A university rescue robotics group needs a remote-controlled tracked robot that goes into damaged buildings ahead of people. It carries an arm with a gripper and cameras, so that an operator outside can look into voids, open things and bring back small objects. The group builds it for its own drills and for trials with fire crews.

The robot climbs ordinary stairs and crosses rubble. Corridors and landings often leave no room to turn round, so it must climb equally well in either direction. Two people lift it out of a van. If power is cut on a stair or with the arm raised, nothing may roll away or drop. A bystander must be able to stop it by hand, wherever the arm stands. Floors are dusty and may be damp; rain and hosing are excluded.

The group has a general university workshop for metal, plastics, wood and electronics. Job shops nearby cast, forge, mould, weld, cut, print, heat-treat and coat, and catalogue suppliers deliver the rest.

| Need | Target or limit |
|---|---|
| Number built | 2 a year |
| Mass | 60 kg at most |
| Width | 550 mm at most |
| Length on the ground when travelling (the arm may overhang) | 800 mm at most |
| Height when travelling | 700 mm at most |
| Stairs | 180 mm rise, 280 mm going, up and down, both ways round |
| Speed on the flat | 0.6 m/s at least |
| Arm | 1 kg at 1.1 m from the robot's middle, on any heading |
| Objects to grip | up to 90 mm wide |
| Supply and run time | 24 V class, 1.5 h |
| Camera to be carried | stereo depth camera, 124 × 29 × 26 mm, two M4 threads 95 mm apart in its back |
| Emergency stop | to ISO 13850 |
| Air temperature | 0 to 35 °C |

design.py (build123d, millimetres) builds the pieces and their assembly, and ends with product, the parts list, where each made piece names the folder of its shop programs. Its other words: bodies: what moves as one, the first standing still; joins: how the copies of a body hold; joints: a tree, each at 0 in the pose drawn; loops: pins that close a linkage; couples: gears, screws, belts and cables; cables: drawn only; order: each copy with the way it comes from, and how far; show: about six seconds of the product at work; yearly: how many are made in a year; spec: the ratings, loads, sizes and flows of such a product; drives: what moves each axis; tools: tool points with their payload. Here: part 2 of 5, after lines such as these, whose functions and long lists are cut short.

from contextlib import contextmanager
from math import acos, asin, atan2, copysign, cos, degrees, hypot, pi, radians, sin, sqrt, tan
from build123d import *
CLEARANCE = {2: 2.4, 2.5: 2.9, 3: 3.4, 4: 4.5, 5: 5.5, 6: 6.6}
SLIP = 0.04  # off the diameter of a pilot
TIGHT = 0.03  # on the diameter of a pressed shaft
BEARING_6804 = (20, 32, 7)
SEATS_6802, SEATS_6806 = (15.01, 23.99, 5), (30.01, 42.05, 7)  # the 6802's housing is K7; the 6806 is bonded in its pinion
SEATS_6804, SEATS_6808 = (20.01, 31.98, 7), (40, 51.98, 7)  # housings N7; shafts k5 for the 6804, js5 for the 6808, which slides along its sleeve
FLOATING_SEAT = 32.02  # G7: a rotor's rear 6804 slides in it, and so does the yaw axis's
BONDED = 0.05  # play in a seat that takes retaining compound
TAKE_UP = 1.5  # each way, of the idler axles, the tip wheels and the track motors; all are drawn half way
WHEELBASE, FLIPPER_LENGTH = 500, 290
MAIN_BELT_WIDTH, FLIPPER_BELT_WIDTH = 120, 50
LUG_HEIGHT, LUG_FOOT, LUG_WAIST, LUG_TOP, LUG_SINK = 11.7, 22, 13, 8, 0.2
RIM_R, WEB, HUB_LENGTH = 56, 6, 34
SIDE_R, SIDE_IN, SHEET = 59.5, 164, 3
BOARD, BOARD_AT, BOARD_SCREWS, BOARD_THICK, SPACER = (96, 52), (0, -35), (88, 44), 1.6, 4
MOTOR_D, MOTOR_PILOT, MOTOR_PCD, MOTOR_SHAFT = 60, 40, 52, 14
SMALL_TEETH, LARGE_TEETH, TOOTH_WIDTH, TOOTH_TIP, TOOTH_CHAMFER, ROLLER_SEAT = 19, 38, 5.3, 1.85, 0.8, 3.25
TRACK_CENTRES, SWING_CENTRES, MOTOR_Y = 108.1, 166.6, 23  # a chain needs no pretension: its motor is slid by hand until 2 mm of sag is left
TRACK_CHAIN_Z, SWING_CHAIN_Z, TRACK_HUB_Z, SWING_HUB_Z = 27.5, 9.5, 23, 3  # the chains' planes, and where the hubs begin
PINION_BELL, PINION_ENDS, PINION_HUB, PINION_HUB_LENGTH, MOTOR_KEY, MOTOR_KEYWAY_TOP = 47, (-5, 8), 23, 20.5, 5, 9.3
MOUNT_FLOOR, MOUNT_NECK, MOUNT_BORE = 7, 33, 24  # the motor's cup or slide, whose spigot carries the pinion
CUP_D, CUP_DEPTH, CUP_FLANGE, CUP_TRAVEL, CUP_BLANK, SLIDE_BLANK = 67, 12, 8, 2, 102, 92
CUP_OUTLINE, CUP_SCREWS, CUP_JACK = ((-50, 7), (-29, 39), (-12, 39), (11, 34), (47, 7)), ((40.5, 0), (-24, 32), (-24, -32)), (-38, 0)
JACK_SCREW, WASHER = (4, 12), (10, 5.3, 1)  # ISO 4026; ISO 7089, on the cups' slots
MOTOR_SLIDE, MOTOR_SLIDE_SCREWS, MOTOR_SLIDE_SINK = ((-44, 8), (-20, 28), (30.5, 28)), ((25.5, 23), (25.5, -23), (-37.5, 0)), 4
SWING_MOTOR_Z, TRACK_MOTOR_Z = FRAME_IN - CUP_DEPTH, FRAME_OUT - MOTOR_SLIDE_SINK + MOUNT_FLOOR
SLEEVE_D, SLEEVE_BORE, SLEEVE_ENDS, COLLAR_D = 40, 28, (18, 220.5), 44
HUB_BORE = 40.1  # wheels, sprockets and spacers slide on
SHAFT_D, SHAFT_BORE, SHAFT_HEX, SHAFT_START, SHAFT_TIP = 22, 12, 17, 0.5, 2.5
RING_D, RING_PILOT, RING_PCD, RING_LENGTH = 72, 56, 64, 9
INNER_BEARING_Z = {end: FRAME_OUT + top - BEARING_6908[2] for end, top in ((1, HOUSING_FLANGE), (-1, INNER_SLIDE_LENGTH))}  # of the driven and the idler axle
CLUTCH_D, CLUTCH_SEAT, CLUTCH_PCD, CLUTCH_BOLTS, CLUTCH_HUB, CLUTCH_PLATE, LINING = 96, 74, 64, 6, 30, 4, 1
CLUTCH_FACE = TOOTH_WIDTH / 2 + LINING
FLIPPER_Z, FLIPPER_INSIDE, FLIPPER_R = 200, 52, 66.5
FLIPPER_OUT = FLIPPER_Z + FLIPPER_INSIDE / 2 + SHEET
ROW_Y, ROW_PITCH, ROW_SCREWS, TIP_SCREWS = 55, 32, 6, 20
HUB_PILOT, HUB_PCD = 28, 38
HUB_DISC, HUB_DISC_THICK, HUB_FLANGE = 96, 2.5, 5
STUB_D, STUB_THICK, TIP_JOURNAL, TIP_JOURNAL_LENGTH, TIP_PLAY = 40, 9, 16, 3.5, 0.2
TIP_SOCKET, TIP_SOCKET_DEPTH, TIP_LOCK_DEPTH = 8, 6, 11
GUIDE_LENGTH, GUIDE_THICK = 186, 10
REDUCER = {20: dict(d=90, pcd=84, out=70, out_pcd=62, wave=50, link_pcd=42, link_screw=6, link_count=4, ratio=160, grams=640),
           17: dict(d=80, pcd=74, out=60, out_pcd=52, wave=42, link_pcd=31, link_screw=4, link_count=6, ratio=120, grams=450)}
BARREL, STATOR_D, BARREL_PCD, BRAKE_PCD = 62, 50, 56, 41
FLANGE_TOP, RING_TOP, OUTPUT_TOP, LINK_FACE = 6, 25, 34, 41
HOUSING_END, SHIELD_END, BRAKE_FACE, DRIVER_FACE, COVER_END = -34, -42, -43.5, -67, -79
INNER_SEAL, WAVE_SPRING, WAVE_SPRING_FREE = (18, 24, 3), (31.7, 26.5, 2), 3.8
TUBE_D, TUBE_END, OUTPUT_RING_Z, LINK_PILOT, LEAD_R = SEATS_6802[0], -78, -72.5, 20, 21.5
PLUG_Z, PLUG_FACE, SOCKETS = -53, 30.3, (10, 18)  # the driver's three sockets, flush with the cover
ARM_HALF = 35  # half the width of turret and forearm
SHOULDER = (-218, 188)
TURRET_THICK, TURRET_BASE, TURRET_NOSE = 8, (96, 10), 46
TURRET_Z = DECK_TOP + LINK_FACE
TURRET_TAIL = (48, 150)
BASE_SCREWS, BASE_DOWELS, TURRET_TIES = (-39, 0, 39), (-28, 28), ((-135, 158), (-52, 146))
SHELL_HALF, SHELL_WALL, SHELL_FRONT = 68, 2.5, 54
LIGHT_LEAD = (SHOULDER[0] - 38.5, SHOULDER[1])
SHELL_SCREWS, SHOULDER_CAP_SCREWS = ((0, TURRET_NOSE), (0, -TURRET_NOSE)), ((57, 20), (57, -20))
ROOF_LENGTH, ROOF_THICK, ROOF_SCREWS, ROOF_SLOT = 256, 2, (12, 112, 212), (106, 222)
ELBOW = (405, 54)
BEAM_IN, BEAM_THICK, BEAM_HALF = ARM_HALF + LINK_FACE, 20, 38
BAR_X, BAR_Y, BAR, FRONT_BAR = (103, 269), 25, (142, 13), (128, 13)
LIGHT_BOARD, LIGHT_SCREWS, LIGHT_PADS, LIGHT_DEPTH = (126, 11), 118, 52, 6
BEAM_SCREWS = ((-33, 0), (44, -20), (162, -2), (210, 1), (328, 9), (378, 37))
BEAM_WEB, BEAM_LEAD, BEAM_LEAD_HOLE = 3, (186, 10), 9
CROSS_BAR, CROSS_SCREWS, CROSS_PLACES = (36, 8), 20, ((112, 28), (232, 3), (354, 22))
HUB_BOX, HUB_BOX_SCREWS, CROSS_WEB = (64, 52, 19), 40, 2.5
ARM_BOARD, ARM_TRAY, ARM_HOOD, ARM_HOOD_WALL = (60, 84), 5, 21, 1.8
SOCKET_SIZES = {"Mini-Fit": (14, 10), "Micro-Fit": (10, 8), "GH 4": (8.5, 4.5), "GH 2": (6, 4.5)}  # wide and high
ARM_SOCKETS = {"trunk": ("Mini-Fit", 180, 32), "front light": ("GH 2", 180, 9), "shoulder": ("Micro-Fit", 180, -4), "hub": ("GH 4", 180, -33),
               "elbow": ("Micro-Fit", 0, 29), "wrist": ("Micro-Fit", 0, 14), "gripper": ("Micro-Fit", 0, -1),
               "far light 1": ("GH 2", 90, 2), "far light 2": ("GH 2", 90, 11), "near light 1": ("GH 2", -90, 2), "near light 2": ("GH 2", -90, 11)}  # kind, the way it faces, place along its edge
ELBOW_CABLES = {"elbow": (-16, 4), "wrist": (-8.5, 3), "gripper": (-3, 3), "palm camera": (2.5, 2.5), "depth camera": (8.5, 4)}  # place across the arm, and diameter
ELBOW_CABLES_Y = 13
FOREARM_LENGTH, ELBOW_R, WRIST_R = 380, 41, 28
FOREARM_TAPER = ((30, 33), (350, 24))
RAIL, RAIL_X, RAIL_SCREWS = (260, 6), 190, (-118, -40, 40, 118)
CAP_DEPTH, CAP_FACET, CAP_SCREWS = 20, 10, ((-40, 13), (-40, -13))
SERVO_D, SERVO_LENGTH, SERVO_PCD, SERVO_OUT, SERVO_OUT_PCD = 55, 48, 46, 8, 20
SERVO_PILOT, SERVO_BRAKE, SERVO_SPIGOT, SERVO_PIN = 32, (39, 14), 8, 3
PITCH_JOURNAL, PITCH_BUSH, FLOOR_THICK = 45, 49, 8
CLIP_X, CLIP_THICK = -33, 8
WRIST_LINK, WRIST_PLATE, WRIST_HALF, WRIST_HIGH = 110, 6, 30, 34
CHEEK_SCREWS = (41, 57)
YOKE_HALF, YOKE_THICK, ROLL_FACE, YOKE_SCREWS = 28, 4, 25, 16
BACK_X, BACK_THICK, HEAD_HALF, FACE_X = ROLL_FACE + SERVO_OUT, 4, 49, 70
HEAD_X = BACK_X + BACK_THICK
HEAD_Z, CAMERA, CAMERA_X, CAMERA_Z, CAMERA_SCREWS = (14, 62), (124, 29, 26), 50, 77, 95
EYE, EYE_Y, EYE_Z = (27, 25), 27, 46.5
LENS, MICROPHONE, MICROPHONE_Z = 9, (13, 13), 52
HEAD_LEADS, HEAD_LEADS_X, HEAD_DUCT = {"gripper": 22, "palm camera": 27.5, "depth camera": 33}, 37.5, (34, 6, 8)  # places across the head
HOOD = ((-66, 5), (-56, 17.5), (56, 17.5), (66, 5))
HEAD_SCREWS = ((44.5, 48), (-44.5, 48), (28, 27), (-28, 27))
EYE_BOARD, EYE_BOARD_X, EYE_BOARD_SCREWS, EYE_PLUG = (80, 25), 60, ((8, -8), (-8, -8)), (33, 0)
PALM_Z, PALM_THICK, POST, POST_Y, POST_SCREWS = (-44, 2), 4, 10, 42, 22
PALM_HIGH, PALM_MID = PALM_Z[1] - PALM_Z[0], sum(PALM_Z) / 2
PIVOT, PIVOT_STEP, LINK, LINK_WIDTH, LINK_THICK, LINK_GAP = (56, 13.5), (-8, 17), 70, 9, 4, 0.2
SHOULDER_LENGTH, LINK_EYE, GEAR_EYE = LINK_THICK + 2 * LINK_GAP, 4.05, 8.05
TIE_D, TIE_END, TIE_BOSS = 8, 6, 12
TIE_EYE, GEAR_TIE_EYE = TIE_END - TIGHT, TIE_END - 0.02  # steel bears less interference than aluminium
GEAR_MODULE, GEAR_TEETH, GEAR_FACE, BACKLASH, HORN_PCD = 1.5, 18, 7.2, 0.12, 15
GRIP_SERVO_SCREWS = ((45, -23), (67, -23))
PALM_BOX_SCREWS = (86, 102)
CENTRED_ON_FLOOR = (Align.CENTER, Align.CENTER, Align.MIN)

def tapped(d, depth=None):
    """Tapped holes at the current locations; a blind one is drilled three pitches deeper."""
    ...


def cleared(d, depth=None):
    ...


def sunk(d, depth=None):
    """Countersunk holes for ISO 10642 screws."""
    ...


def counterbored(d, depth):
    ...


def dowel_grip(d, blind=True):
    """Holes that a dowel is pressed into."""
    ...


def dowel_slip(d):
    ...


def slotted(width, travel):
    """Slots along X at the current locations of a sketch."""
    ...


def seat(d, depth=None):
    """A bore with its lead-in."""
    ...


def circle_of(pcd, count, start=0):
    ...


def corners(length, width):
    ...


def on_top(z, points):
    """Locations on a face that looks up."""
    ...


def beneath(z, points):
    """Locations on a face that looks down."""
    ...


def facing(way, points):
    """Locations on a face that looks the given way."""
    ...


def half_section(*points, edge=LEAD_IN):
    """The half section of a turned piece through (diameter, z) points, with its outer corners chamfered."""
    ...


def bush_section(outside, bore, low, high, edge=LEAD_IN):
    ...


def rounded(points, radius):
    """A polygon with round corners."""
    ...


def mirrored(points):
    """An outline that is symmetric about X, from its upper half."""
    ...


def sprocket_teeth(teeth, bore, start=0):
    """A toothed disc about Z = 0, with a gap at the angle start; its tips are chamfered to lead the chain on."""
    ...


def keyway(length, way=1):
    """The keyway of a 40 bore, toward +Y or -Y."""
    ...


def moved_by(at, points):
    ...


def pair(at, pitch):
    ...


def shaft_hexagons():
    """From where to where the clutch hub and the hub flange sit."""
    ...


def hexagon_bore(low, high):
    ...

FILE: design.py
def hub_flange_blank():
    (start, end), face, pilot = shaft_hexagons()[1], FLIPPER_OUT - SHEET, HUB_PILOT - SLIP
    with BuildPart() as p:
        revolve(half_section((SHAFT_HEX, start), (23, start), (23, start + 1), (30, start + 1), (30, face - HUB_FLANGE), (46, face - HUB_FLANGE), (46, face - HUB_DISC_THICK), (HUB_DISC, face - HUB_DISC_THICK),
                             (HUB_DISC, face), (pilot, face), (pilot, FLIPPER_OUT), (24, FLIPPER_OUT), (24, end), (SHAFT_HEX, end)), Axis.Z)
    return p.part


def make_hub_flange():
    """Its disc is bonded to the outer plate with epoxy, at 0.8 MPa with the whole robot on one tip; the screws keep it from peeling."""
    blank, hexagon = hub_flange_blank(), hexagon_bore(*shaft_hexagons()[1])
    with BuildPart() as p:
        add(blank)
        add(hexagon, mode=Mode.SUBTRACT)
        with on_top(FLIPPER_OUT - SHEET, circle_of(HUB_PCD, 6)):
            tapped(3)
    return p.part


def make_track_sprocket():
    """Z = 0 in the chain's plane; its step bears on the bearing's inner ring."""
    low, high = TRACK_HUB_Z - TRACK_CHAIN_Z, INNER_BEARING_Z[1] - TRACK_CHAIN_Z
    teeth = sprocket_teeth(LARGE_TEETH, HUB_BORE, degrees(asin(MOTOR_Y / TRACK_CENTRES)))
    with BuildPart() as p:
        add(teeth)
        revolve(half_section((HUB_BORE, low), (53, low), (53, high - 1), (COLLAR_D, high - 1), (COLLAR_D, high), (HUB_BORE, high), edge=0), Axis.Z)
        with PolarLocations(38, 8, start_angle=22.5):
            Hole(10)
        with on_top(high, [(0, 0)]):
            seat(HUB_BORE)
        for way in (1, -1):
            keyway(4 * high, way)
    return p.part


def make_swing_sprocket():
    """A ring between the clutch's two linings; it turns on the hub only under a blow."""
    teeth = sprocket_teeth(LARGE_TEETH, CLUTCH_SEAT)
    with BuildPart() as p:
        add(teeth)
        with on_top(TOOTH_WIDTH / 2, [(0, 0)]):
            seat(CLUTCH_SEAT)
    return p.part


def make_clutch_hub():
    """Z = 0 in the chain's plane. Its flange backs the inner lining and carries the encoder's ring; its step bears on a bearing's inner ring."""
    (low, high), back, rim = (z - SWING_CHAIN_Z for z in shaft_hexagons()[0]), -CLUTCH_FACE - CLUTCH_PLATE, CLUTCH_SEAT - 0.1
    hexagon, well, top = hexagon_bore(back, high), 2 * CLUTCH_PCD - CLUTCH_SEAT, CLUTCH_FACE - 0.5
    with BuildPart() as p:
        revolve(half_section((0, low), (24, low), (24, back), (CLUTCH_D, back), (CLUTCH_D, -CLUTCH_FACE), (rim, -CLUTCH_FACE), (rim, top), (well, top), (well, -CLUTCH_FACE),
                             (CLUTCH_HUB - 0.1, -CLUTCH_FACE), (CLUTCH_HUB - 0.1, high - 1), (23, high - 1), (23, high), (0, high), edge=0), Axis.Z)
        add(hexagon, mode=Mode.SUBTRACT)
        with on_top(top, circle_of(CLUTCH_PCD, CLUTCH_BOLTS)):
            tapped(5)
    return p.part


def make_clutch_plate():
    with BuildPart() as p:
        Cylinder(CLUTCH_D / 2, CLUTCH_PLATE, align=CENTRED_ON_FLOOR)
        with on_top(CLUTCH_PLATE, [(0, 0)]):
            seat(CLUTCH_HUB)
        with on_top(CLUTCH_PLATE, circle_of(CLUTCH_PCD, CLUTCH_BOLTS)):
            cleared(5)
    return p.part


def make_clutch_lining():
    return make_ring(CLUTCH_D, CLUTCH_SEAT + 0.4, 0, LINING)


def make_motor_sprocket():
    """A bell that runs on its own 6806 bearing, in the chain's plane: the gearhead's shaft only turns it."""
    (_, race, wide), (back, front), teeth = SEATS_6806, PINION_ENDS, sprocket_teeth(SMALL_TEETH, PINION_HUB)
    with BuildPart() as p:
        add(teeth)
        revolve(bush_section(PINION_BELL, 0, back, front, edge=0), Axis.Z)
        revolve(half_section((0, back), (race, back), (race, wide / 2), (39, wide / 2), (39, wide / 2 + 0.5), (0, wide / 2 + 0.5), edge=0), Axis.Z, mode=Mode.SUBTRACT)
        revolve(bush_section(PINION_HUB, 0, front - PINION_HUB_LENGTH, front, edge=0), Axis.Z)
        with on_top(front, [(0, 0)]):
            seat(MOTOR_SHAFT + BONDED)
        with Locations((0, MOTOR_KEYWAY_TOP / 2)):
            Box(MOTOR_KEY, MOTOR_KEYWAY_TOP, 2 * PINION_HUB_LENGTH, mode=Mode.SUBTRACT)
    return p.part


def mount_spigot(chain):
    """The half section from a mount's floor, round the spigot in the chain's plane, to the motor's pilot; Z = 0 on the motor's flange."""
    bore, _, wide = SEATS_6806
    return [(MOUNT_NECK, MOUNT_FLOOR), (MOUNT_NECK, chain - wide / 2), (bore, chain - wide / 2), (bore, chain + wide / 2), (MOUNT_BORE, chain + wide / 2), (MOUNT_BORE, 3.2), (MOTOR_PILOT, 3.2), (MOTOR_PILOT, 0)]


def motor_cup_blank():
    flange = CUP_FLANGE - CUP_DEPTH
    with BuildPart() as p:
        revolve(half_section(*mount_spigot(SWING_MOTOR_Z - SWING_CHAIN_Z), (MOTOR_D + 1, 0), (MOTOR_D + 1, -CUP_DEPTH), (CUP_BLANK, -CUP_DEPTH), (CUP_BLANK, flange), (CUP_D, flange), (CUP_D, MOUNT_FLOOR)), Axis.Z)
    return p.part


def make_motor_cup():
    """Sets a flipper gearmotor into the spine. It slides along X: its set screw jacks it away from the axle against a dowel, and three screws clamp it."""
    blank = motor_cup_blank()
    with BuildPart() as p:
        add(blank)
        extrude(rounded(mirrored(list(CUP_OUTLINE)), 5), amount=50, both=True, mode=Mode.INTERSECT)
        with BuildSketch():
            with Locations(*CUP_SCREWS, CUP_JACK):
                slotted(CLEARANCE[5], CUP_TRAVEL)
        extrude(amount=-CUP_DEPTH, mode=Mode.SUBTRACT)
        with on_top(MOUNT_FLOOR, circle_of(MOTOR_PCD, 4, 45)):
            sunk(4, MOUNT_FLOOR + 1)
        with facing((-1, 0, 0), [(CUP_OUTLINE[0][0], 0, CUP_FLANGE / 2 - CUP_DEPTH)]):
            Hole(JACK_SCREW[0] / 2, CUP_JACK[0] - CUP_OUTLINE[0][0])
    return p.part


def motor_slide_blank():
    with BuildPart() as p:
        revolve(half_section(*mount_spigot(TRACK_MOTOR_Z - TRACK_CHAIN_Z), (SLIDE_BLANK, 0), (SLIDE_BLANK, MOUNT_FLOOR)), Axis.Z)
    return p.part


def make_motor_slide():
    """Carries a track gearmotor in its pocket of the frame plate; three screws clamp it from the spine."""
    blank = motor_slide_blank()
    with BuildPart() as p:
        add(blank)
        extrude(rounded(mirrored(list(MOTOR_SLIDE)), 6), amount=50, both=True, mode=Mode.INTERSECT)
        with on_top(MOUNT_FLOOR, circle_of(MOTOR_PCD, 4, 45)):
            sunk(4)
        with on_top(MOUNT_FLOOR, MOTOR_SLIDE_SCREWS):
            tapped(5)
    return p.part


# ================================================================ Flippers

def row_screws():
    return [(FLIPPER_LENGTH / 2 + (k - (ROW_SCREWS - 1) / 2) * ROW_PITCH, way * ROW_Y) for way in (-1, 1) for k in range(ROW_SCREWS)]


def tip_screws():
    return moved_by((FLIPPER_LENGTH, 0), corners(TIP_SCREWS, TIP_SCREWS))


def flipper_plate(pilot, hub_screws, key_hole=0):
    with BuildPart() as p:
        with BuildSketch():
            with Locations((FLIPPER_LENGTH / 2, 0)):
                SlotCenterToCenter(FLIPPER_LENGTH, 2 * FLIPPER_R)
            Circle(pilot / 2, mode=Mode.SUBTRACT)
            if key_hole:
                with Locations((FLIPPER_LENGTH, -TAKE_UP)):
                    Circle(key_hole / 2, mode=Mode.SUBTRACT)
        extrude(amount=SHEET)
        with on_top(SHEET, row_screws() + tip_screws() + hub_screws):
            sunk(3)
    return p.part


def make_flipper_outer_plate():
    return flipper_plate(HUB_PILOT, circle_of(HUB_PCD, 6))


def make_flipper_inner_plate():
    return flipper_plate(RING_PILOT, circle_of(RING_PCD, 4, 45), TIP_SOCKET + 2)


def make_flipper_guide():
    """Spaces the plates and backs the belt between the wheels."""
    with BuildPart() as p:
        with BuildSketch():
            RectangleRounded(GUIDE_LENGTH, FLIPPER_INSIDE, 2)
        extrude(amount=GUIDE_THICK)
        chamfer(p.edges().group_by(Axis.Z)[-1], 1.5)
        with BuildSketch():
            RectangleRounded(GUIDE_LENGTH - 12, FLIPPER_INSIDE - 28, 6)
        extrude(amount=7, mode=Mode.SUBTRACT)
        for way in (-1, 1):
            with facing((0, way, 0), [(x - FLIPPER_LENGTH / 2, way * FLIPPER_INSIDE / 2, GUIDE_THICK / 2) for x, _ in row_screws()[:ROW_SCREWS]]):
                tapped(3, 10)
    return p.part


def tip_stub(inner):
    """Takes a journal of the tip axle; Z = 0 on the plate. The key passes the inner stub, and the lock screw draws the axle against the outer one."""
    floor = STUB_THICK - TIP_JOURNAL_LENGTH
    with BuildPart() as p:
        revolve(half_section((0, 0), (STUB_D, 0), (STUB_D, STUB_THICK), (TIP_JOURNAL, STUB_THICK), (TIP_JOURNAL, floor), (0, floor)), Axis.Z)
        with beneath(0, [(0, 0)]):
            seat(TIP_SOCKET + 2) if inner else tapped(4)
        with beneath(0, moved_by((0, -TAKE_UP), corners(TIP_SCREWS, TIP_SCREWS))):
            tapped(3)
    return p.part


def make_tip_stub():
    return tip_stub(False)


def make_inner_tip_stub():
    return tip_stub(True)


def tip_axle_blank():
    (bore, _, wide), end = SEATS_6804, FLIPPER_INSIDE / 2 - STUB_THICK + TIP_JOURNAL_LENGTH
    collar = HUB_LENGTH / 2 - 1 - wide
    with BuildPart() as p:
        revolve(half_section((0, -end), (bore, -end), (bore, -collar), (23, -collar), (23, collar), (bore, collar), (bore, end), (0, end)), Axis.Z)
    return p.part


def make_tip_axle():
    """Turns on journals that lie off its axis, toward +Y, and so tensions the flipper's track; a hexagon key turns it at the inner end."""
    blank, shoulder = tip_axle_blank(), FLIPPER_INSIDE / 2 - STUB_THICK - TIP_PLAY
    end = blank.bounding_box().max.Z
    with BuildPart() as p:
        add(blank)
        for way in (-1, 1):
            with BuildSketch(Plane.XY.offset(way * shoulder)):
                Circle(SEATS_6804[0])
                with Locations((0, TAKE_UP)):
                    Circle((TIP_JOURNAL - 0.08) / 2, mode=Mode.SUBTRACT)
            extrude(amount=way * STUB_THICK, mode=Mode.SUBTRACT)
        with beneath(-end, [(0, TAKE_UP)]):
            CounterBoreHole(CLEARANCE[4] / 2, TIP_SOCKET / 2, TIP_LOCK_DEPTH)
        with BuildSketch(Plane.XY.offset(-end)):
            with Locations((0, TAKE_UP)):
                RegularPolygon(TIP_SOCKET / 2 + 0.05, 6, major_radius=False)
        extrude(amount=TIP_SOCKET_DEPTH, mode=Mode.SUBTRACT)
    return p.part


def lug(length, ramp):
    """A cleat along X, hot-vulcanised to the belt's rubber back by its feathered foot; it falls away toward its outer end, so that the track can skid round."""
    flank = [(LUG_FOOT / 2, 0), (LUG_FOOT / 2 - 0.2, 1), (LUG_WAIST / 2, 3), (LUG_TOP / 2, LUG_HEIGHT)]
    with BuildPart() as p:
        with BuildSketch(Plane.YZ):
            Polygon(*flank, *((-y, z) for y, z in flank[::-1]), align=None)
        extrude(amount=length / 2, both=True)
        with BuildSketch(Plane.XZ):
            Polygon((-length / 2, 0), (length / 2, 0), (length / 2 - 1, 3), (length / 2 - ramp, LUG_HEIGHT), (3 - length / 2, LUG_HEIGHT), align=None)
        extrude(amount=LUG_FOOT, both=True, mode=Mode.INTERSECT)
    return p.part


def make_main_lug():
    return lug(MAIN_BELT_WIDTH, 36)


def make_flipper_lug():
    return lug(FLIPPER_BELT_WIDTH, 24)


# ================================================================ Arm joints J1 to J3

def joint_housing(size):
    """Motor housing, with the seats of seal, front bearing and stator, and the reducer's pilot."""
    r, (_, race, wide) = REDUCER[size], SEATS_6804
    pilot, barrel = r["wave"] + 2 - SLIP, BARREL - SLIP
    with BuildPart() as p:
        revolve(half_section((28, FLANGE_TOP + 2), (pilot, FLANGE_TOP + 2), (pilot, FLANGE_TOP), (r["d"], FLANGE_TOP), (r["d"], 0), (barrel, 0), (barrel, HOUSING_END), (STATOR_D, HOUSING_END),
                             (STATOR_D, -11), (46, -11), (46, -wide), (race, -wide), (race, 0), (28, 0)), Axis.Z)
        with on_top(FLANGE_TOP, circle_of(r["pcd"], 8, 22.5)):
            cleared(3)
        with beneath(HOUSING_END, circle_of(BARREL_PCD, 3, 60)):
            tapped(3, 7)
    return p.part


def make_joint_housing_20():
    return joint_housing(20)


def make_joint_housing_17():
    return joint_housing(17)


def seal_land():
    """From where to where the rotor shaft carries the inner seal's land, past the wave generator."""
    return 30, OUTPUT_TOP - 2 + INNER_SEAL[2] + 1.3


def make_rotor_shaft():
    """A seal runs on it at each side of the wave generator, so that no grease reaches the motor or the bore."""
    (bore, _, wide), (start, end) = SEATS_6804, seal_land()
    rear, seat_d = HOUSING_END + 2, 19 + TIGHT
    with BuildPart() as p:
        revolve(half_section((16, end), (INNER_SEAL[0], end), (INNER_SEAL[0], start), (seat_d, start), (seat_d, 10), (bore, 10), (bore, -wide), (23 - SLIP, -wide), (23 - SLIP, rear), (bore, rear),
                             (bore, BRAKE_FACE), (19 - BONDED, BRAKE_FACE), (19 - BONDED, DRIVER_FACE + 1.5), (16, DRIVER_FACE + 1.5), edge=0.3), Axis.Z)
    return p.part


def make_bearing_shield():
    """Closes the motor, with the brake outside. The rear bearing floats in it on a wave spring; the front one locates the rotor."""
    race, front = FLOATING_SEAT, HOUSING_END + 2
    floor = front - BEARING_6804[2] - WAVE_SPRING[2]
    with BuildPart() as p:
        revolve(half_section((race, front), (STATOR_D - SLIP, front), (STATOR_D - SLIP, HOUSING_END), (BARREL - SLIP, HOUSING_END), (BARREL - SLIP, SHIELD_END), (STATOR_D - SLIP, SHIELD_END),
                             (STATOR_D - SLIP, BRAKE_FACE), (26, BRAKE_FACE), (26, floor), (race, floor)), Axis.Z)
        with on_top(HOUSING_END, circle_of(BARREL_PCD, 3, 60)):
            cleared(3)
        with on_top(front, circle_of(BRAKE_PCD, 3, 60)):
            tapped(2.5)
        with on_top(front, [(-LEAD_R * cos(radians(60)), LEAD_R * sin(radians(60)))]):
            Hole(2.1)
    return p.part


def cover_blank(end):
    """The cup over brake and driver, with the seat of the cable tube's bearing; end is the outline from its back to that seat."""
    _, race, wide = SEATS_6802
    with BuildPart() as p:
        revolve(half_section((STATOR_D, SHIELD_END), (BARREL - SLIP, SHIELD_END), (BARREL - SLIP, COVER_END), *end, (race, TUBE_END), (race, TUBE_END + wide), (STATOR_D, TUBE_END + wide)), Axis.Z)
    return p.part


def joint_cover(blank):
    """It slides on over the driver's sockets."""
    with BuildPart() as p:
        add(blank)
        with on_top(SHIELD_END, circle_of(BARREL_PCD, 3, 60)):
            cleared(3)
        with Locations((BARREL / 2, 0, PLUG_Z - SOCKETS[1] / 2 - 0.3)):
            Box(20, SOCKETS[0] + 0.6, 30, align=CENTRED_ON_FLOOR, mode=Mode.SUBTRACT)
    return p.part


def joint_cover_blank():
    return cover_blank([(21, COVER_END), (21, TUBE_END)])


def make_joint_cover():
    return joint_cover(joint_cover_blank())


def trunnion_cover_blank():
    face, root, (bore, _, wide) = -ARM_HALF - BEAM_IN, COVER_END - 5, SEATS_6804
    return cover_blank([(34, COVER_END), (34, root), (23, root), (23, face), (bore, face), (bore, face - wide), (16, face - wide), (16, TUBE_END - 0.5), (21, TUBE_END - 0.5), (21, TUBE_END)])


def make_trunnion_cover():
    """The cover of J2 and J3, whose hollow trunnion carries the far beam of the upper arm."""
    return joint_cover(trunnion_cover_blank())


def link_screws(size):
    return circle_of(REDUCER[size]["link_pcd"], REDUCER[size]["link_count"], 45)


def link_dowel(size):
    """Clocks the link, between two of its screws."""
    return circle_of(REDUCER[size]["link_pcd"], 1, 45 - 180 / REDUCER[size]["link_count"])


def output_hub(size):
    """It holds the inner seal; its faces and screws are set with sealant."""
    r, (land, seal, wide), foot = REDUCER[size], INNER_SEAL, OUTPUT_TOP - 2
    pilot, bore, roof = r["wave"] + 2 - SLIP, TUBE_D + SLIP, seal_land()[1] + 0.7
    with BuildPart() as p:
        revolve(half_section((bore, roof), (land + 3, roof), (land + 3, foot + wide), (seal, foot + wide), (seal, foot), (pilot, foot), (pilot, OUTPUT_TOP), (r["out"], OUTPUT_TOP), (r["out"], LINK_FACE),
                             (LINK_PILOT - SLIP, LINK_FACE), (LINK_PILOT - SLIP, LINK_FACE + 2), (bore, LINK_FACE + 2)), Axis.Z)
        with on_top(LINK_FACE, circle_of(r["out_pcd"], 8, 22.5)):
            counterbored(3, 3.2)
        with on_top(LINK_FACE, link_screws(size)):
            tapped(r["link_screw"])
        with on_top(LINK_FACE, link_dowel(size)):
            dowel_grip(5, blind=False)
    return p.part


def make_output_hub_20():
    return output_hub(20)


def make_output_hub_17():
    return output_hub(17)


def make_cable_tube():
    """Turns with the output, shields the cables from the rotor and carries the output encoder's ring, next to its bearing in the cover."""
    lip = LINK_FACE + 2
    with BuildPart() as p:
        revolve(half_section((12, TUBE_END), (TUBE_D, TUBE_END), (TUBE_D, lip), (17.5, lip), (17.5, lip + 1.5), (12, lip + 1.5), edge=0.3), Axis.Z)
    return p.part


# ================================================================ Turret

def make_turret_base():
    length, thick = TURRET_BASE
    half = ARM_HALF - TURRET_THICK
    with BuildPart() as p:
        Box(length, 2 * half, thick, align=CENTRED_ON_FLOOR)
        with beneath(0, [(0, 0)]):
            seat(LINK_PILOT)
        with on_top(thick, link_screws(20)):
            cleared(6)
        with on_top(thick, link_dowel(20)):
            dowel_slip(5)
        for way in (-1, 1):
            with facing((0, way, 0), [(x, way * half, thick / 2) for x in BASE_SCREWS]):
                tapped(4, 10)
            with facing((0, way, 0), [(x, way * half, thick / 2) for x in BASE_DOWELS]):
                dowel_grip(5)
    return p.part


def turret_roof():
    """The frame of the turret's sloping top, in the plane of its plates: origin at the tail, X toward the shoulder, Z outward."""
    start = Vector(*TURRET_TAIL)
    along = (Vector(SHOULDER[0] + 20, SHOULDER[1] + TURRET_NOSE) - start).normalized()
    return Plane(origin=start, x_dir=along, z_dir=(along.Y, -along.X, 0)).location


def turret_plate(near):
    """The near plate carries the shoulder joint's flange, the far one its barrel; the pockets face inward."""
    (sx, sy), n, tail = SHOULDER, TURRET_NOSE, TURRET_TAIL[0]
    outline = [(tail, TURRET_Z), TURRET_TAIL, (sx + 20, sy + n), (sx - 19, sy + n), (sx - n, sy + 19), (sx - n, sy - 19), (sx - 19, sy - n), (sx + 30, sy - n), (-tail - 10, TURRET_Z)]
    pockets = [[(-150, 169), (-120, 169), (-120, 140), (-64, 125), (-64, 176), (-150, 205)], [(-41, 128), (40, 128), (40, 141), (-41, 168)]]
    with BuildPart() as p:
        extrude(rounded(outline, 3), amount=TURRET_THICK)
        for pocket in pockets:
            extrude(Pos(0, 0, 0 if near else 2.5) * rounded(pocket, 5), amount=TURRET_THICK - 2.5, mode=Mode.SUBTRACT)
        with on_top(TURRET_THICK, [SHOULDER]):
            seat(BARREL)
        with on_top(TURRET_THICK, [(x, TURRET_Z + TURRET_BASE[1] / 2) for x in BASE_SCREWS] + list(TURRET_TIES)):
            cleared(4)
        with on_top(TURRET_THICK, [(x, TURRET_Z + TURRET_BASE[1] / 2) for x in BASE_DOWELS]):
            dowel_slip(5)
        with on_top(TURRET_THICK, moved_by(SHOULDER, SHOULDER_CAP_SCREWS) + (moved_by(SHOULDER, circle_of(REDUCER[20]["pcd"], 8, 22.5)) if near else [])):
            tapped(3)
        with Locations([Pos(0, 0, TURRET_THICK / 2) * turret_roof() * Pos(x, 0, 0) for x in ROOF_SCREWS]):
            tapped(3, 5.5)
        if not near:
            with on_top(TURRET_THICK, [LIGHT_LEAD]):
                Hole(3.5)
        for x, y in SHELL_SCREWS:
            with facing((0, y, 0), [(sx + x, sy + y, TURRET_THICK / 2)]):
                tapped(3, 7)
    return p.part


def make_near_turret_plate():
    return turret_plate(True)


def make_far_turret_plate():
    return turret_plate(False)


def make_turret_tie():
    length = 2 * (ARM_HALF - TURRET_THICK)
    with BuildPart() as p:
        revolve(bush_section(12, 0, -length / 2, length / 2), Axis.Z)
        with Locations(Pos(0, 0, length / 2), Pos(0, 0, -length / 2) * Rot(180, 0, 0)):
            tapped(4, 10)
    return p.part


def make_turret_roof():
    with BuildPart() as p:
        with BuildSketch():
            with Locations((ROOF_LENGTH / 2, 0)):
                RectangleRounded(ROOF_LENGTH, 2 * ARM_HALF, 3)
            with Locations((sum(ROOF_SLOT) / 2, 0)):
                RectangleRounded(ROOF_SLOT[1] - ROOF_SLOT[0], 40, 10, mode=Mode.SUBTRACT)  # the arm's cables sink into it as the arm is stowed
        extrude(amount=ROOF_THICK)
        with on_top(ROOF_THICK, [(x, way * (ARM_HALF - TURRET_THICK / 2)) for x in ROOF_SCREWS for way in (-1, 1)]):
            cleared(3)
    return p.part


def make_shoulder_shell():
    """The faceted front of the shoulder, with the recess of the front light bar."""
    n, out = TURRET_NOSE, TURRET_NOSE + SHELL_WALL
    with BuildPart() as p:
        with BuildSketch():
            Polygon(*mirrored([(-SHELL_FRONT, 15), (-20, out), (18, out)]), align=None)
        extrude(amount=SHELL_HALF, both=True)
        with BuildSketch():
            Polygon(*mirrored([(-n - 0.3, 19.2), (-19.2, n), (20, n)]), align=None)
        extrude(amount=SHELL_HALF - 2, both=True, mode=Mode.SUBTRACT)
        with BuildSketch():
            with Locations((20, 0)):
                SlotCenterToCenter(40, REDUCER[20]["out"] + 2)
        extrude(amount=SHELL_HALF, both=True, mode=Mode.SUBTRACT)
        with BuildSketch(Plane.ZY.offset(SHELL_FRONT)):
            RectangleRounded(FRONT_BAR[0] + 0.2, FRONT_BAR[1] + 0.2, 1.1)
        extrude(amount=-2, mode=Mode.SUBTRACT)
        with BuildSketch(Plane.ZY.offset(SHELL_FRONT)):
            Rectangle(LIGHT_BOARD[0] + 0.6, LIGHT_BOARD[1] + 0.4)
        extrude(amount=-LIGHT_DEPTH, mode=Mode.SUBTRACT)
        with facing((-1, 0, 0), [(-n, 0, -LIGHT_PADS)]):
            Hole(2.5, 4)
        with on_top(SHELL_HALF, [(x, y) for x, y in circle_of(REDUCER[20]["pcd"], 8, 22.5) if x < 0]):
            Hole(3, 2.5)  # over the heads of the reducer's screws
        for x, y in SHELL_SCREWS:
            with facing((0, y, 0), [(x, y * out / n, way * (ARM_HALF - TURRET_THICK / 2)) for way in (-1, 1)]):
                cleared(3, 4)
    return p.part


def make_shoulder_cap():
    """Closes the shoulder from behind, outside a turret plate; Z = 0 on that plate."""
    n, out, deep = TURRET_NOSE, TURRET_NOSE + SHELL_WALL, SHELL_HALF - ARM_HALF
    with BuildPart() as p:
        with BuildSketch():
            Polygon(*mirrored([(18.2, out), (21, out), (out, 21)]), align=None)
        extrude(amount=deep)
        with BuildSketch():
            Polygon(*mirrored([(36, 26), (62, 26)]), align=None)
        extrude(amount=3)
        with BuildSketch():
            Polygon(*mirrored([(0, n), (20, n), (n, 20)]), align=None)
        extrude(amount=deep - 2, mode=Mode.SUBTRACT)
        Hole(REDUCER[20]["out"] / 2 + 1)
        with on_top(3, SHOULDER_CAP_SCREWS):
            cleared(3, 3)
    return p.part


# ================================================================ Upper arm

def beam_outline():
    h, k, (ex, ey) = BEAM_HALF, BEAM_HALF * tan(radians(22.5)), ELBOW
    return rounded([(-h, -k), (-k, -h), (k, -h), (110, -20), (385, 4), (ex + 22, ey - 9), (ex + 22, ey + 11), (ex + 11, ey + 22), (ex - 13, ey + 22), (352, h), (-k, h), (-h, k)], 6.5)


def cross_screws():
    return [at for place in CROSS_PLACES for at in pair(place, CROSS_SCREWS)]

def beam(near):
    """A ribbed channel, open outward. The near beam is bolted to the outputs of J2 and J3, the far one runs on their trunnions."""
    top = BEAM_THICK
    cells = [[(48, -27), (110, -16), (158, -12), (158, 34), (48, 34)], [(166, -11), (206, -7.5), (206, 34), (166, 34)], [(214, -7), (324, 2.5), (324, 34), (214, 34)],
             [(333, 3.5), (383, 8), (387, 22), (372, 30), (333, 34)]]
    with BuildPart() as p:
        extrude(beam_outline(), amount=top)
        for cell in cells:
            extrude(Pos(0, 0, top) * rounded(cell, 4.5), amount=BEAM_WEB - top, mode=Mode.SUBTRACT)
        with BuildSketch(Plane.XY.offset(top)):
            with Locations((sum(BAR_X) / 2, BAR_Y)):
                RectangleRounded(BAR_X[1] - BAR_X[0] + LIGHT_BOARD[0] + 8, 16, 4.5)
        extrude(amount=-LIGHT_DEPTH, mode=Mode.SUBTRACT)
        for at, size, room in (((0, 0), 20, 28), (ELBOW, 17, 19.5)):
            with on_top(top, [at]):
                Hole(room, 11)
                Hole(LINK_PILOT / 2 if near else 14)
            with beneath(0, [at]):
                seat(LINK_PILOT) if near else seat(*SEATS_6804[1:])
            if near:
                with on_top(top, moved_by(at, link_screws(size))):
                    cleared(REDUCER[size]["link_screw"])
                with on_top(top, moved_by(at, link_dowel(size))):
                    dowel_slip(5)
        with on_top(top, cross_screws()):
            cleared(4)
        with on_top(top, [BEAM_LEAD]):
            Hole(BEAM_LEAD_HOLE / 2)
        with on_top(top, BEAM_SCREWS):
            tapped(3, 7)
        with on_top(top - LIGHT_DEPTH, [at for x in BAR_X for at in pair((x, BAR_Y), LIGHT_SCREWS)]):
            tapped(2, 5.5)
        if not near:
            mirror(about=Plane.XY, mode=Mode.REPLACE)
    return p.part


def make_near_beam():
    return beam(True)


def make_far_beam():
    return beam(False)


def beam_cover(near):
    with BuildPart() as p:
        extrude(beam_outline(), amount=SHEET)
        with BuildSketch():
            with Locations([(x, BAR_Y) for x in BAR_X]):
                RectangleRounded(BAR[0] + 0.1, BAR[1] + 0.1, 2.05)
        extrude(amount=SHEET, mode=Mode.SUBTRACT)
        with on_top(SHEET, BEAM_SCREWS) if near else beneath(0, BEAM_SCREWS):
            sunk(3)
    return p.part


def make_near_beam_cover():
    return beam_cover(True)


def make_far_beam_cover():
    return beam_cover(False)


def bar_screws():
    return [(0, -HUB_BOX_SCREWS / 2), (0, HUB_BOX_SCREWS / 2)]


def make_cross_bar():
    wide, thick = CROSS_BAR
    with BuildPart() as p:
        Box(wide, 2 * BEAM_IN, thick, align=CENTRED_ON_FLOOR)
        with BuildSketch():
            RectangleRounded(wide - 8, 2 * BEAM_IN - 30, 5)
        extrude(amount=thick - CROSS_WEB, mode=Mode.SUBTRACT)
        with on_top(thick, bar_screws()):
            cleared(3)
        for way in (-1, 1):
            with facing((0, way, 0), [(x, way * BEAM_IN, thick / 2) for x, _ in pair((0, 0), CROSS_SCREWS)]):
                tapped(4, 10.5)
    return p.part


def arm_socket(name):
    """The mouth of a socket at the arm board's edge, on the board's top face; X points out."""
    _, way, along = ARM_SOCKETS[name]
    at = (along, copysign(ARM_BOARD[1] / 2, way)) if way % 180 else (copysign(ARM_BOARD[0] / 2, 90 - way), along)
    return Pos(*at, ARM_TRAY + BOARD_THICK) * Rot(0, 0, way)


def make_arm_board_tray():
    """Its rim and two bosses carry the arm board, clear of the pins."""
    with BuildPart() as p:
        Box(*ARM_BOARD, ARM_TRAY, align=CENTRED_ON_FLOOR)
        with BuildSketch(Plane.XY.offset(ARM_TRAY)):
            RectangleRounded(ARM_BOARD[0] - 3, ARM_BOARD[1] - 3, 2)
            with Locations(bar_screws()):
                Circle(3.7, mode=Mode.SUBTRACT)
        extrude(amount=1.6 - ARM_TRAY, mode=Mode.SUBTRACT)
        with on_top(ARM_TRAY, bar_screws()):
            cleared(3)
    return p.part


def make_arm_board_hood():
    """Covers the arm board and carries the hub; its posts clamp the board, and each plug passes a window."""
    room, seat_z = [size + 0.4 for size in ARM_BOARD], ARM_TRAY + BOARD_THICK
    with BuildPart() as p:
        with BuildSketch(Plane.XY.offset(0.5)):
            RectangleRounded(*(size + 2 * ARM_HOOD_WALL for size in room), 2)
        extrude(amount=ARM_HOOD - 0.5)
        Box(*room, ARM_HOOD - ARM_HOOD_WALL, align=CENTRED_ON_FLOOR, mode=Mode.SUBTRACT)
        with on_top(seat_z, bar_screws()):
            Cylinder(3.7, ARM_HOOD - seat_z, align=CENTRED_ON_FLOOR)
        with on_top(ARM_HOOD, bar_screws()):
            cleared(3)
        for name, (kind, _, _) in ARM_SOCKETS.items():
            wide, high = SOCKET_SIZES[kind]
            with Locations(arm_socket(name)):
                Box(16, wide + 1, 1.5 * high, align=CENTRED_ON_FLOOR, mode=Mode.SUBTRACT)  # with room for the latch
    return p.part


def make_cable_comb():
    """Hangs under the last cross bar and takes the elbow's pull off the hub's plugs; the cables are pushed in through its throats."""
    drop = CROSS_PLACES[-1][1] + CROSS_BAR[1] / 2 - CROSS_WEB - ELBOW_CABLES_Y
    with BuildPart() as p:
        with BuildSketch(Plane.YZ):
            Rectangle(HUB_BOX_SCREWS + 10, drop + 4, align=(Align.CENTER, Align.MAX))
            for across, d in ELBOW_CABLES.values():
                with Locations((-across, -drop)):
                    Circle(d / 2, mode=Mode.SUBTRACT)
                    Rectangle(0.7 * d, drop, align=(Align.CENTER, Align.MAX), mode=Mode.SUBTRACT)
        extrude(amount=6, both=True)
        with on_top(0, bar_screws()):
            Hole(1.15, 8)
    return p.part


def pane(size, radius, thick):
    with BuildPart() as p:
        with BuildSketch():
            RectangleRounded(*size, radius)
        extrude(amount=thick)
    return p.part


def make_side_diffuser():
    return pane(BAR, 2, SHEET)


def make_front_diffuser():
    return pane(FRONT_BAR, 1, 2)


def make_eye_diffuser():
    return pane(EYE, 2, 2)


# ================================================================ Forearm and wrist

def rail_frame():
    """The edge of the forearm's plates at the middle of a rail, whose outer face lies 2 mm further in; Y points outward."""
    (x0, y0), (x1, y1) = FOREARM_TAPER
    slope = (y1 - y0) / (x1 - x0)
    return Pos(RAIL_X, y0 + slope * (RAIL_X - x0)) * Rot(0, 0, degrees(atan2(slope, 1)))


def rail_screws():
    places = [(rail_frame() * Pos(x, -RAIL[1] / 2 - 2)).position for x in RAIL_SCREWS]
    return [(v.X, way * v.Y) for v in places for way in (-1, 1)]


def output_locators(thick, at=(0, 0)):
    """The holes for a wrist actuator's spigot and drive pin."""
    with on_top(thick, [at]):
        Hole(SERVO_SPIGOT / 2)
    with on_top(thick, moved_by(at, circle_of(SERVO_OUT_PCD, 1, 45))):
        dowel_slip(SERVO_PIN)


def forearm_plate(near):
    """The near plate carries the elbow joint and the wrist's bush, the far one the pitch actuator's output."""
    tip = (FOREARM_LENGTH, 0)
    with BuildPart() as p:
        with BuildSketch() as s:
            Circle(ELBOW_R)
            Polygon(*mirrored([(0, FOREARM_TAPER[0][1] + 0.85), (FOREARM_LENGTH, FOREARM_TAPER[1][1] - 0.85)]), align=None)
            with Locations(tip):
                Circle(WRIST_R)
            fillet([v for v in s.vertices() if abs(v.Y) > 1], 20)
        extrude(amount=SHEET)
        with on_top(SHEET, [(0, 0)]):
            Hole(BARREL / 2)
        with on_top(SHEET, rail_screws()):
            sunk(3)
        with on_top(SHEET, moved_by(tip, CAP_SCREWS) + (circle_of(REDUCER[17]["pcd"], 8, 22.5) if near else moved_by(tip, circle_of(SERVO_OUT_PCD, 4)))):
            cleared(3)
        if near:
            with on_top(SHEET, [tip]):
                Hole(PITCH_BUSH / 2)
        else:
            output_locators(SHEET, tip)
    return p.part


def make_near_forearm_plate():
    return forearm_plate(True)


def make_far_forearm_plate():
    return forearm_plate(False)


def make_pitch_bush():
    """Z = 0 on the inside of the near forearm plate."""
    bore, seat_d, flange = PITCH_JOURNAL + 0.2, PITCH_BUSH + 0.08, WRIST_HALF + 0.2 - ARM_HALF + SHEET
    with BuildPart() as p:
        revolve(half_section((bore, flange), (53, flange), (53, 0), (seat_d, 0), (seat_d, SHEET - 0.1), (bore, SHEET - 0.1), edge=0.3), Axis.Z)
    return p.part


def make_forearm_rail():
    """Top or bottom of the forearm's box, with an opening for the cables."""
    (length, thick), half = RAIL, ARM_HALF - SHEET
    with BuildPart() as p:
        Box(length, 2 * half, thick, align=CENTRED_ON_FLOOR)
        with BuildSketch():
            RectangleRounded(length - 10, 2 * half - 24, 6)
        extrude(amount=thick - 2, mode=Mode.SUBTRACT)
        with BuildSketch():
            with Locations((0, 0)):
                RectangleRounded(44, 26, 10)
        extrude(amount=thick, mode=Mode.SUBTRACT)
        for way in (-1, 1):
            with facing((0, way, 0), [(x, way * half, thick / 2) for x in RAIL_SCREWS]):
                tapped(3, 8)
    return p.part


def make_elbow_ring():
    """The nut ring of the elbow joint, inside the forearm's near plate."""
    with BuildPart() as p:
        revolve(bush_section(2 * ELBOW_R, BARREL + 0.2, 0, 5), Axis.Z)
        with on_top(5, circle_of(REDUCER[17]["pcd"], 8, 22.5)):
            tapped(3)
    return p.part


def make_wrist_cap():
    """A faceted cover over each end of the pitch axis."""
    outside, inside = mirrored([(-47, 22), (-12, 26), (11, 26), (26, 11)]), mirrored([(-33, 21), (-12, 23.5), (10, 23.5), (23.5, 10)])
    with BuildPart() as p:
        for outline, wall, facet, mode in ((outside, CAP_DEPTH - CAP_FACET, CAP_FACET, Mode.ADD), (inside, CAP_DEPTH - CAP_FACET - 1, CAP_FACET - 2, Mode.SUBTRACT)):
            with BuildSketch() as s:
                Polygon(*outline, align=None)
            extrude(amount=wall, dir=(0, 0, 1), mode=mode)
            with BuildSketch(Plane.XY.offset(wall)):
                add(s.sketch)
            with BuildSketch(Plane.XY.offset(wall + facet)):
                add(s.sketch)
                offset(amount=-0.8 * facet, kind=Kind.INTERSECTION)
            loft(ruled=True, mode=mode)
        with on_top(CAP_DEPTH, CAP_SCREWS):
            counterbored(3, CAP_DEPTH - 5)
    return p.part


def servo_seat(thick):
    """Pilot bore and screws of a wrist actuator."""
    with beneath(0, [(0, 0)]):
        seat(SERVO_PILOT)
    with on_top(thick, circle_of(SERVO_PCD, 4, 45)):
        sunk(3)


def wrist_cheek(near):
    """The far cheek carries the pitch actuator; the near one has a journal round its brake."""
    t, front = WRIST_PLATE, CHEEK_SCREWS[1] + 7
    with BuildPart() as p:
        with BuildSketch():
            Circle(WRIST_HALF)
            Polygon(*mirrored([(0, WRIST_HALF), (CHEEK_SCREWS[0] - 7, WRIST_HIGH), (front, WRIST_HIGH)]), align=None)
            with Locations((43, 0)):
                RectangleRounded(26, 38, 8, mode=Mode.SUBTRACT)
        extrude(amount=t)
        if near:
            Cylinder(PITCH_JOURNAL / 2, ARM_HALF - WRIST_HALF + t, align=CENTRED_ON_FLOOR)
            with beneath(0, [(0, 0)]):
                seat(SERVO_BRAKE[0])
        else:
            servo_seat(t)
        for way in (-1, 1):
            with facing((0, way, 0), [(x, way * WRIST_HIGH, t / 2) for x in CHEEK_SCREWS]):
                tapped(3, 7.5)
    return p.part


def make_wrist_cheek():
    return wrist_cheek(False)


def make_journal_cheek():
    return wrist_cheek(True)


def wrist_deck_screws():
    return [(x - WRIST_LINK, way * (WRIST_HALF - WRIST_PLATE / 2)) for x in CHEEK_SCREWS for way in (-1, 1)]


def wrist_deck(floor):
    """Top or bottom of the wrist, about the yaw axis: the top carries the actuator, the floor the bearing opposite."""
    back, thick = CHEEK_SCREWS[0] - 7 - WRIST_LINK, FLOOR_THICK if floor else WRIST_PLATE
    with BuildPart() as p:
        with BuildSketch():
            Circle(WRIST_HALF)
            Rectangle(-back, 2 * WRIST_HALF, align=(Align.MAX, Align.CENTER))
            with Locations((-50, 0)):
                RectangleRounded(36, 38, 8, mode=Mode.SUBTRACT)
        extrude(amount=thick)
        if floor:
            with on_top(thick, [(0, 0)]):
                seat(FLOATING_SEAT, BEARING_6804[2])
                Hole(14)
        else:
            servo_seat(thick)
        with on_top(thick, wrist_deck_screws()):
            cleared(3)
    return p.part


def make_wrist_deck():
    return wrist_deck(False)


def make_wrist_floor():
    return wrist_deck(True)


def make_wrist_stub():
    """Pressed into the lower yoke plate."""
    (bore, _, wide), spigot, step = SEATS_6804, SERVO_SPIGOT + TIGHT, WRIST_HIGH - YOKE_HALF - YOKE_THICK
    with BuildPart() as p:
        revolve(half_section((0, -YOKE_THICK), (spigot, -YOKE_THICK), (spigot, 0), (23, 0), (23, step), (bore, step), (bore, step + wide), (0, step + wide), edge=0.3), Axis.Z)
    return p.part


def clip_screws():
    return circle_of(SERVO_PCD, 4, 45)[1:3]


def lead_throats(places, reach):
    """Holes that grip the head's three leads, each with a throat toward -X."""
    with BuildSketch() as s:
        for name, at in places.items():
            d = ELBOW_CABLES[name][1]
            with Locations(at):
                Circle(d / 2)
                Rectangle(reach, 0.7 * d, align=(Align.MAX, Align.CENTER))
    return s.sketch


def make_wrist_clip():
    """Sits on the back of the yaw actuator, and holds the fixed end of the head's service loop."""
    throats = lead_throats({name: (CLIP_X, ELBOW_CABLES[name][0]) for name in HEAD_LEADS}, 8)
    with BuildPart() as p:
        extrude(rounded(mirrored([(CLIP_X - 5, 14), (-20, 22), (-11, 22)]), 2), amount=CLIP_THICK)
        extrude(throats, amount=CLIP_THICK, mode=Mode.SUBTRACT)
        Hole(SERVO_BRAKE[0] / 2 + 0.3)
        with on_top(CLIP_THICK, clip_screws()):
            cleared(3)
    return p.part


def yoke_screws():
    return [(ROLL_FACE + WRIST_PLATE / 2, way * YOKE_SCREWS / 2) for way in (-1, 1)]


def make_yoke_plate():
    with BuildPart() as p:
        extrude(rounded(mirrored([(-17, 17), (ROLL_FACE + WRIST_PLATE + 1, 17)]), 5), amount=YOKE_THICK)
        with beneath(0, circle_of(SERVO_OUT_PCD, 4)):
            sunk(3)
        output_locators(YOKE_THICK)
        with on_top(YOKE_THICK, yoke_screws()):
            cleared(3)
    return p.part


def make_roll_plate():
    with BuildPart() as p:
        with BuildSketch():
            RectangleRounded(2 * YOKE_HALF, 2 * YOKE_HALF, 10)
        extrude(amount=WRIST_PLATE)
        servo_seat(WRIST_PLATE)
        for way in (-1, 1):
            with facing((0, way, 0), [(y, way * YOKE_HALF, WRIST_PLATE / 2) for _, y in yoke_screws()]):
                tapped(3, 7.5)
    return p.part


# ================================================================ Head and gripper

def post_screws():
    return moved_by((0, PALM_MID), corners(2 * POST_Y, POST_SCREWS))


def make_head_plate():
    """The back of the head, on the roll actuator's output; X across, Y up."""
    with BuildPart() as p:
        extrude(rounded([(-HEAD_HALF, PALM_Z[0]), (HEAD_HALF, PALM_Z[0]), (HEAD_HALF, HEAD_Z[1]), (-HEAD_HALF, HEAD_Z[1])], 3), amount=BACK_THICK)
        with on_top(BACK_THICK, circle_of(SERVO_OUT_PCD, 4)):
            sunk(3)
        with on_top(BACK_THICK, post_screws()):
            cleared(3)
        with on_top(BACK_THICK, HEAD_SCREWS):
            tapped(3)
        output_locators(BACK_THICK)
    return p.part


def make_head_housing():
    """The face, with the depth camera's holder on top; X across, Y up, Z forward from the back plate."""
    deep, (low, high), wall, hood = FACE_X - HEAD_X, HEAD_Z, 2.4, CAMERA_X - HEAD_X - 3
    comb = Plane(origin=(0, CAMERA_Z + HOOD[1][1], 0), x_dir=(0, 0, 1), z_dir=(0, 1, 0))
    throats = comb * lead_throats({name: (HEAD_LEADS_X - HEAD_X, y) for name, y in HEAD_LEADS.items()}, 8)
    with BuildPart() as p:
        extrude(rounded([(-HEAD_HALF, low), (HEAD_HALF, low), (HEAD_HALF, high), (-HEAD_HALF, high)], 3), amount=deep)
        extrude(Pos(0, CAMERA_Z, hood) * rounded(mirrored(list(HOOD)), 2), amount=CAMERA[2] + 1)
        with BuildSketch(comb):
            with Locations((hood, HEAD_LEADS["palm camera"])):
                Rectangle(hood + 4, 21, align=(Align.MAX, Align.CENTER))
        extrude(amount=-5)
        extrude(throats, amount=-5, mode=Mode.SUBTRACT)
        with BuildSketch(Plane.XY.offset(deep)):
            with Locations((0, low + 6)):
                Circle(15)
            with Locations((0, low)):
                Rectangle(40, 20, align=(Align.CENTER, Align.MAX), mode=Mode.SUBTRACT)
        extrude(amount=3)
        with BuildSketch(Plane.XY.offset(CAMERA_X - HEAD_X)):
            with Locations((0, CAMERA_Z)):
                SlotOverall(CAMERA[0] + 0.6, CAMERA[1] + 0.6)
        extrude(amount=CAMERA[2], mode=Mode.SUBTRACT)
        with BuildSketch():
            with Locations((0, (low + high) / 2)):
                Rectangle(2 * (HEAD_HALF - wall), high - low - 2 * wall)
            with Locations(HEAD_SCREWS):
                Circle(3.6, mode=Mode.SUBTRACT)
        extrude(amount=deep - 3.2, mode=Mode.SUBTRACT)
        with on_top(EYE_BOARD_X + BOARD_THICK - HEAD_X, moved_by((0, EYE_Z), EYE_BOARD_SCREWS)):
            Cylinder(2.8, FACE_X - EYE_BOARD_X - BOARD_THICK - 1, align=CENTRED_ON_FLOOR)
            Hole(0.85, 6.5)
        with BuildSketch(Plane.XY.offset(deep)):
            with Locations((-EYE_Y, EYE_Z), (EYE_Y, EYE_Z)):
                RectangleRounded(EYE[0] + 0.2, EYE[1] + 0.2, 2.1)
        extrude(amount=-2, mode=Mode.SUBTRACT)
        with BuildSketch(Plane.XY.offset(deep)):
            with Locations((-EYE_Y, EYE_Z), (EYE_Y, EYE_Z)):
                RectangleRounded(EYE[0] - 2.4, EYE[1] - 2.4, 1)
            with Locations([(x, MICROPHONE_Z) for x in (-4, 0, 4)]):
                SlotOverall(10, 2, rotation=90)
        extrude(amount=-4, mode=Mode.SUBTRACT)
        with BuildSketch(Plane.XY.offset(deep)):
            with Locations((0, MICROPHONE_Z)):
                RectangleRounded(*MICROPHONE, 1)
        extrude(amount=-1.2, mode=Mode.SUBTRACT)
        with on_top(deep, HEAD_SCREWS):
            counterbored(3, 2)
        with on_top(deep, pair((0, CAMERA_Z), CAMERA_SCREWS)):
            cleared(4)
        with on_top(CAMERA_X - HEAD_X, [(HEAD_LEADS["depth camera"], CAMERA_Z)]):
            Hole(6, 4)  # the camera's plug
        with Locations((HEAD_DUCT[0], low)):
            Box(HEAD_DUCT[1], 2 * wall + 1, HEAD_DUCT[2], align=CENTRED_ON_FLOOR, mode=Mode.SUBTRACT)
        with Locations(((HEAD_LEADS["gripper"] + HEAD_LEADS["palm camera"]) / 2, high)):
            Box(11, 2 * wall + 1, 4.5, align=CENTRED_ON_FLOOR, mode=Mode.SUBTRACT)
    return p.part


def pivots():
    """The inner and the outer link's pivot on the left side."""
    return [PIVOT, (PIVOT[0] + PIVOT_STEP[0], PIVOT[1] + PIVOT_STEP[1])]


def palm_plate(top):
    with BuildPart() as p:
        extrude(rounded(mirrored([(HEAD_X, POST_Y + 6), (56, POST_Y + 6), (82, 29), (104, 28), (112, 19)]), 3), amount=PALM_THICK)
        with on_top(PALM_THICK, [(HEAD_X + POST / 2, way * POST_Y) for way in (-1, 1)] + (list(GRIP_SERVO_SCREWS) if top else [])):
            sunk(3)
        with on_top(PALM_THICK, [(x, way * y) for way in (1, -1) for x, y in pivots()[top:]]):
            tapped(3)
        if top:
            with on_top(PALM_THICK, [PIVOT]):
                Hole(10.5)
            with on_top(PALM_THICK, [(PIVOT[0], -PIVOT[1])]):
                tapped(5)
            with BuildSketch():
                with Locations((HEAD_X, HEAD_DUCT[0])):
                    SlotOverall(2 * HEAD_DUCT[2], HEAD_DUCT[1])
            extrude(amount=PALM_THICK, mode=Mode.SUBTRACT)
        else:
            with on_top(PALM_THICK, [(x, 0) for x in PALM_BOX_SCREWS]):
                cleared(3)
    return p.part


def make_top_palm_plate():
    return palm_plate(True)


def make_bottom_palm_plate():
    return palm_plate(False)


def make_palm_post():
    with BuildPart() as p:
        Box(POST, POST, PALM_HIGH)
        with Locations(Pos(0, 0, PALM_HIGH / 2), Pos(0, 0, -PALM_HIGH / 2) * Rot(180, 0, 0)):
            tapped(3, 7)
        with facing((1, 0, 0), [(0, 0, way * POST_SCREWS / 2) for way in (-1, 1)]):
            tapped(3)
    return p.part


def make_palm_camera_box():
    """The dark box between the fingers; Z = 0 half way between the palm plates."""
    with BuildPart() as p:
        extrude(rounded(mirrored([(78, 28), (101, 28), (110, 19)]), 1.5), amount=PALM_HIGH / 2, both=True)
        with Locations((92.5, 0, 2)):
            Box(30, 32.4, 32.4, mode=Mode.SUBTRACT)
        with Locations((110, 0, 2)):
            Box(2, 32, 32, mode=Mode.SUBTRACT)
        with facing((1, 0, 0), [(110, 0, 2)]):
            Hole(4.1, 4)
        with beneath(-PALM_HIGH / 2, [(x, 0) for x in PALM_BOX_SCREWS]):
            Hole(1.15, 6.5)
    return p.part


def make_finger_link():
    with BuildPart() as p:
        with BuildSketch():
            with Locations((LINK / 2, 0)):
                SlotCenterToCenter(LINK, LINK_WIDTH)
        extrude(amount=LINK_THICK)
        with on_top(LINK_THICK, [(0, 0), (LINK, 0)]):
            Hole(LINK_EYE / 2)
    return p.part


def inner_link_outline():
    with BuildSketch() as s:
        with Locations((LINK / 2, 0)):
            SlotCenterToCenter(LINK, LINK_WIDTH)
        with Locations((LINK, 0)):
            Circle(TIE_BOSS / 2)
        fillet([v for v in s.vertices() if v.X > LINK / 2 and abs(v.Y) > 1], 4)
    return s.sketch


def make_inner_link():
    """Under the palm; the tie makes it one with the toothed link above."""
    outline = inner_link_outline()
    with BuildPart() as p:
        extrude(outline, amount=LINK_THICK)
        with on_top(LINK_THICK, [(0, 0)]):
            Hole(LINK_EYE / 2)
        with on_top(LINK_THICK, [(LINK, 0)]):
            Hole(TIE_EYE / 2)
    return p.part


def make_link_tie():
    """Pressed into both inner links of a finger, so that its top and its foot close together; the finger turns on it."""
    d, half = TIE_D - 0.05, PALM_HIGH / 2 + PALM_THICK + LINK_GAP
    end = half + LINK_THICK
    with BuildPart() as p:
        revolve(half_section((0, -end), (TIE_END, -end), (TIE_END, -half), (d, -half), (d, half), (TIE_END, half), (TIE_END, end), (0, end), edge=0.3), Axis.Z)
    return p.part


def tooth_gap():
    """The gap between two involute teeth, about +X, with a round root."""
    pitch_r = GEAR_MODULE * GEAR_TEETH / 2
    base_r, root_r = pitch_r * cos(radians(20)), pitch_r - 1.3 * GEAR_MODULE
    involute = lambda r: tan(acos(base_r / r)) - acos(base_r / r)
    half = lambda r: (pi * GEAR_MODULE / 2 + BACKLASH) / (2 * pitch_r) + involute(r) - involute(pitch_r)
    flank = [(r * cos(half(r)), r * sin(half(r))) for r in (base_r + (pitch_r + 1.2 * GEAR_MODULE - base_r) * (k / 8) ** 1.5 for k in range(9))]
    other = [(x, -y) for x, y in flank]
    with BuildSketch() as s:
        with BuildLine():
            Spline(*flank)
            Polyline(flank[-1], (pitch_r + 4, 0), other[-1])
            Spline(*other)
            Line(flank[0], (root_r + flank[0][1], flank[0][1]))
            Line(other[0], (root_r + flank[0][1], other[0][1]))
            ThreePointArc((root_r + flank[0][1], flank[0][1]), (root_r, 0), (root_r + flank[0][1], other[0][1]))
        make_face()
    return s.sketch
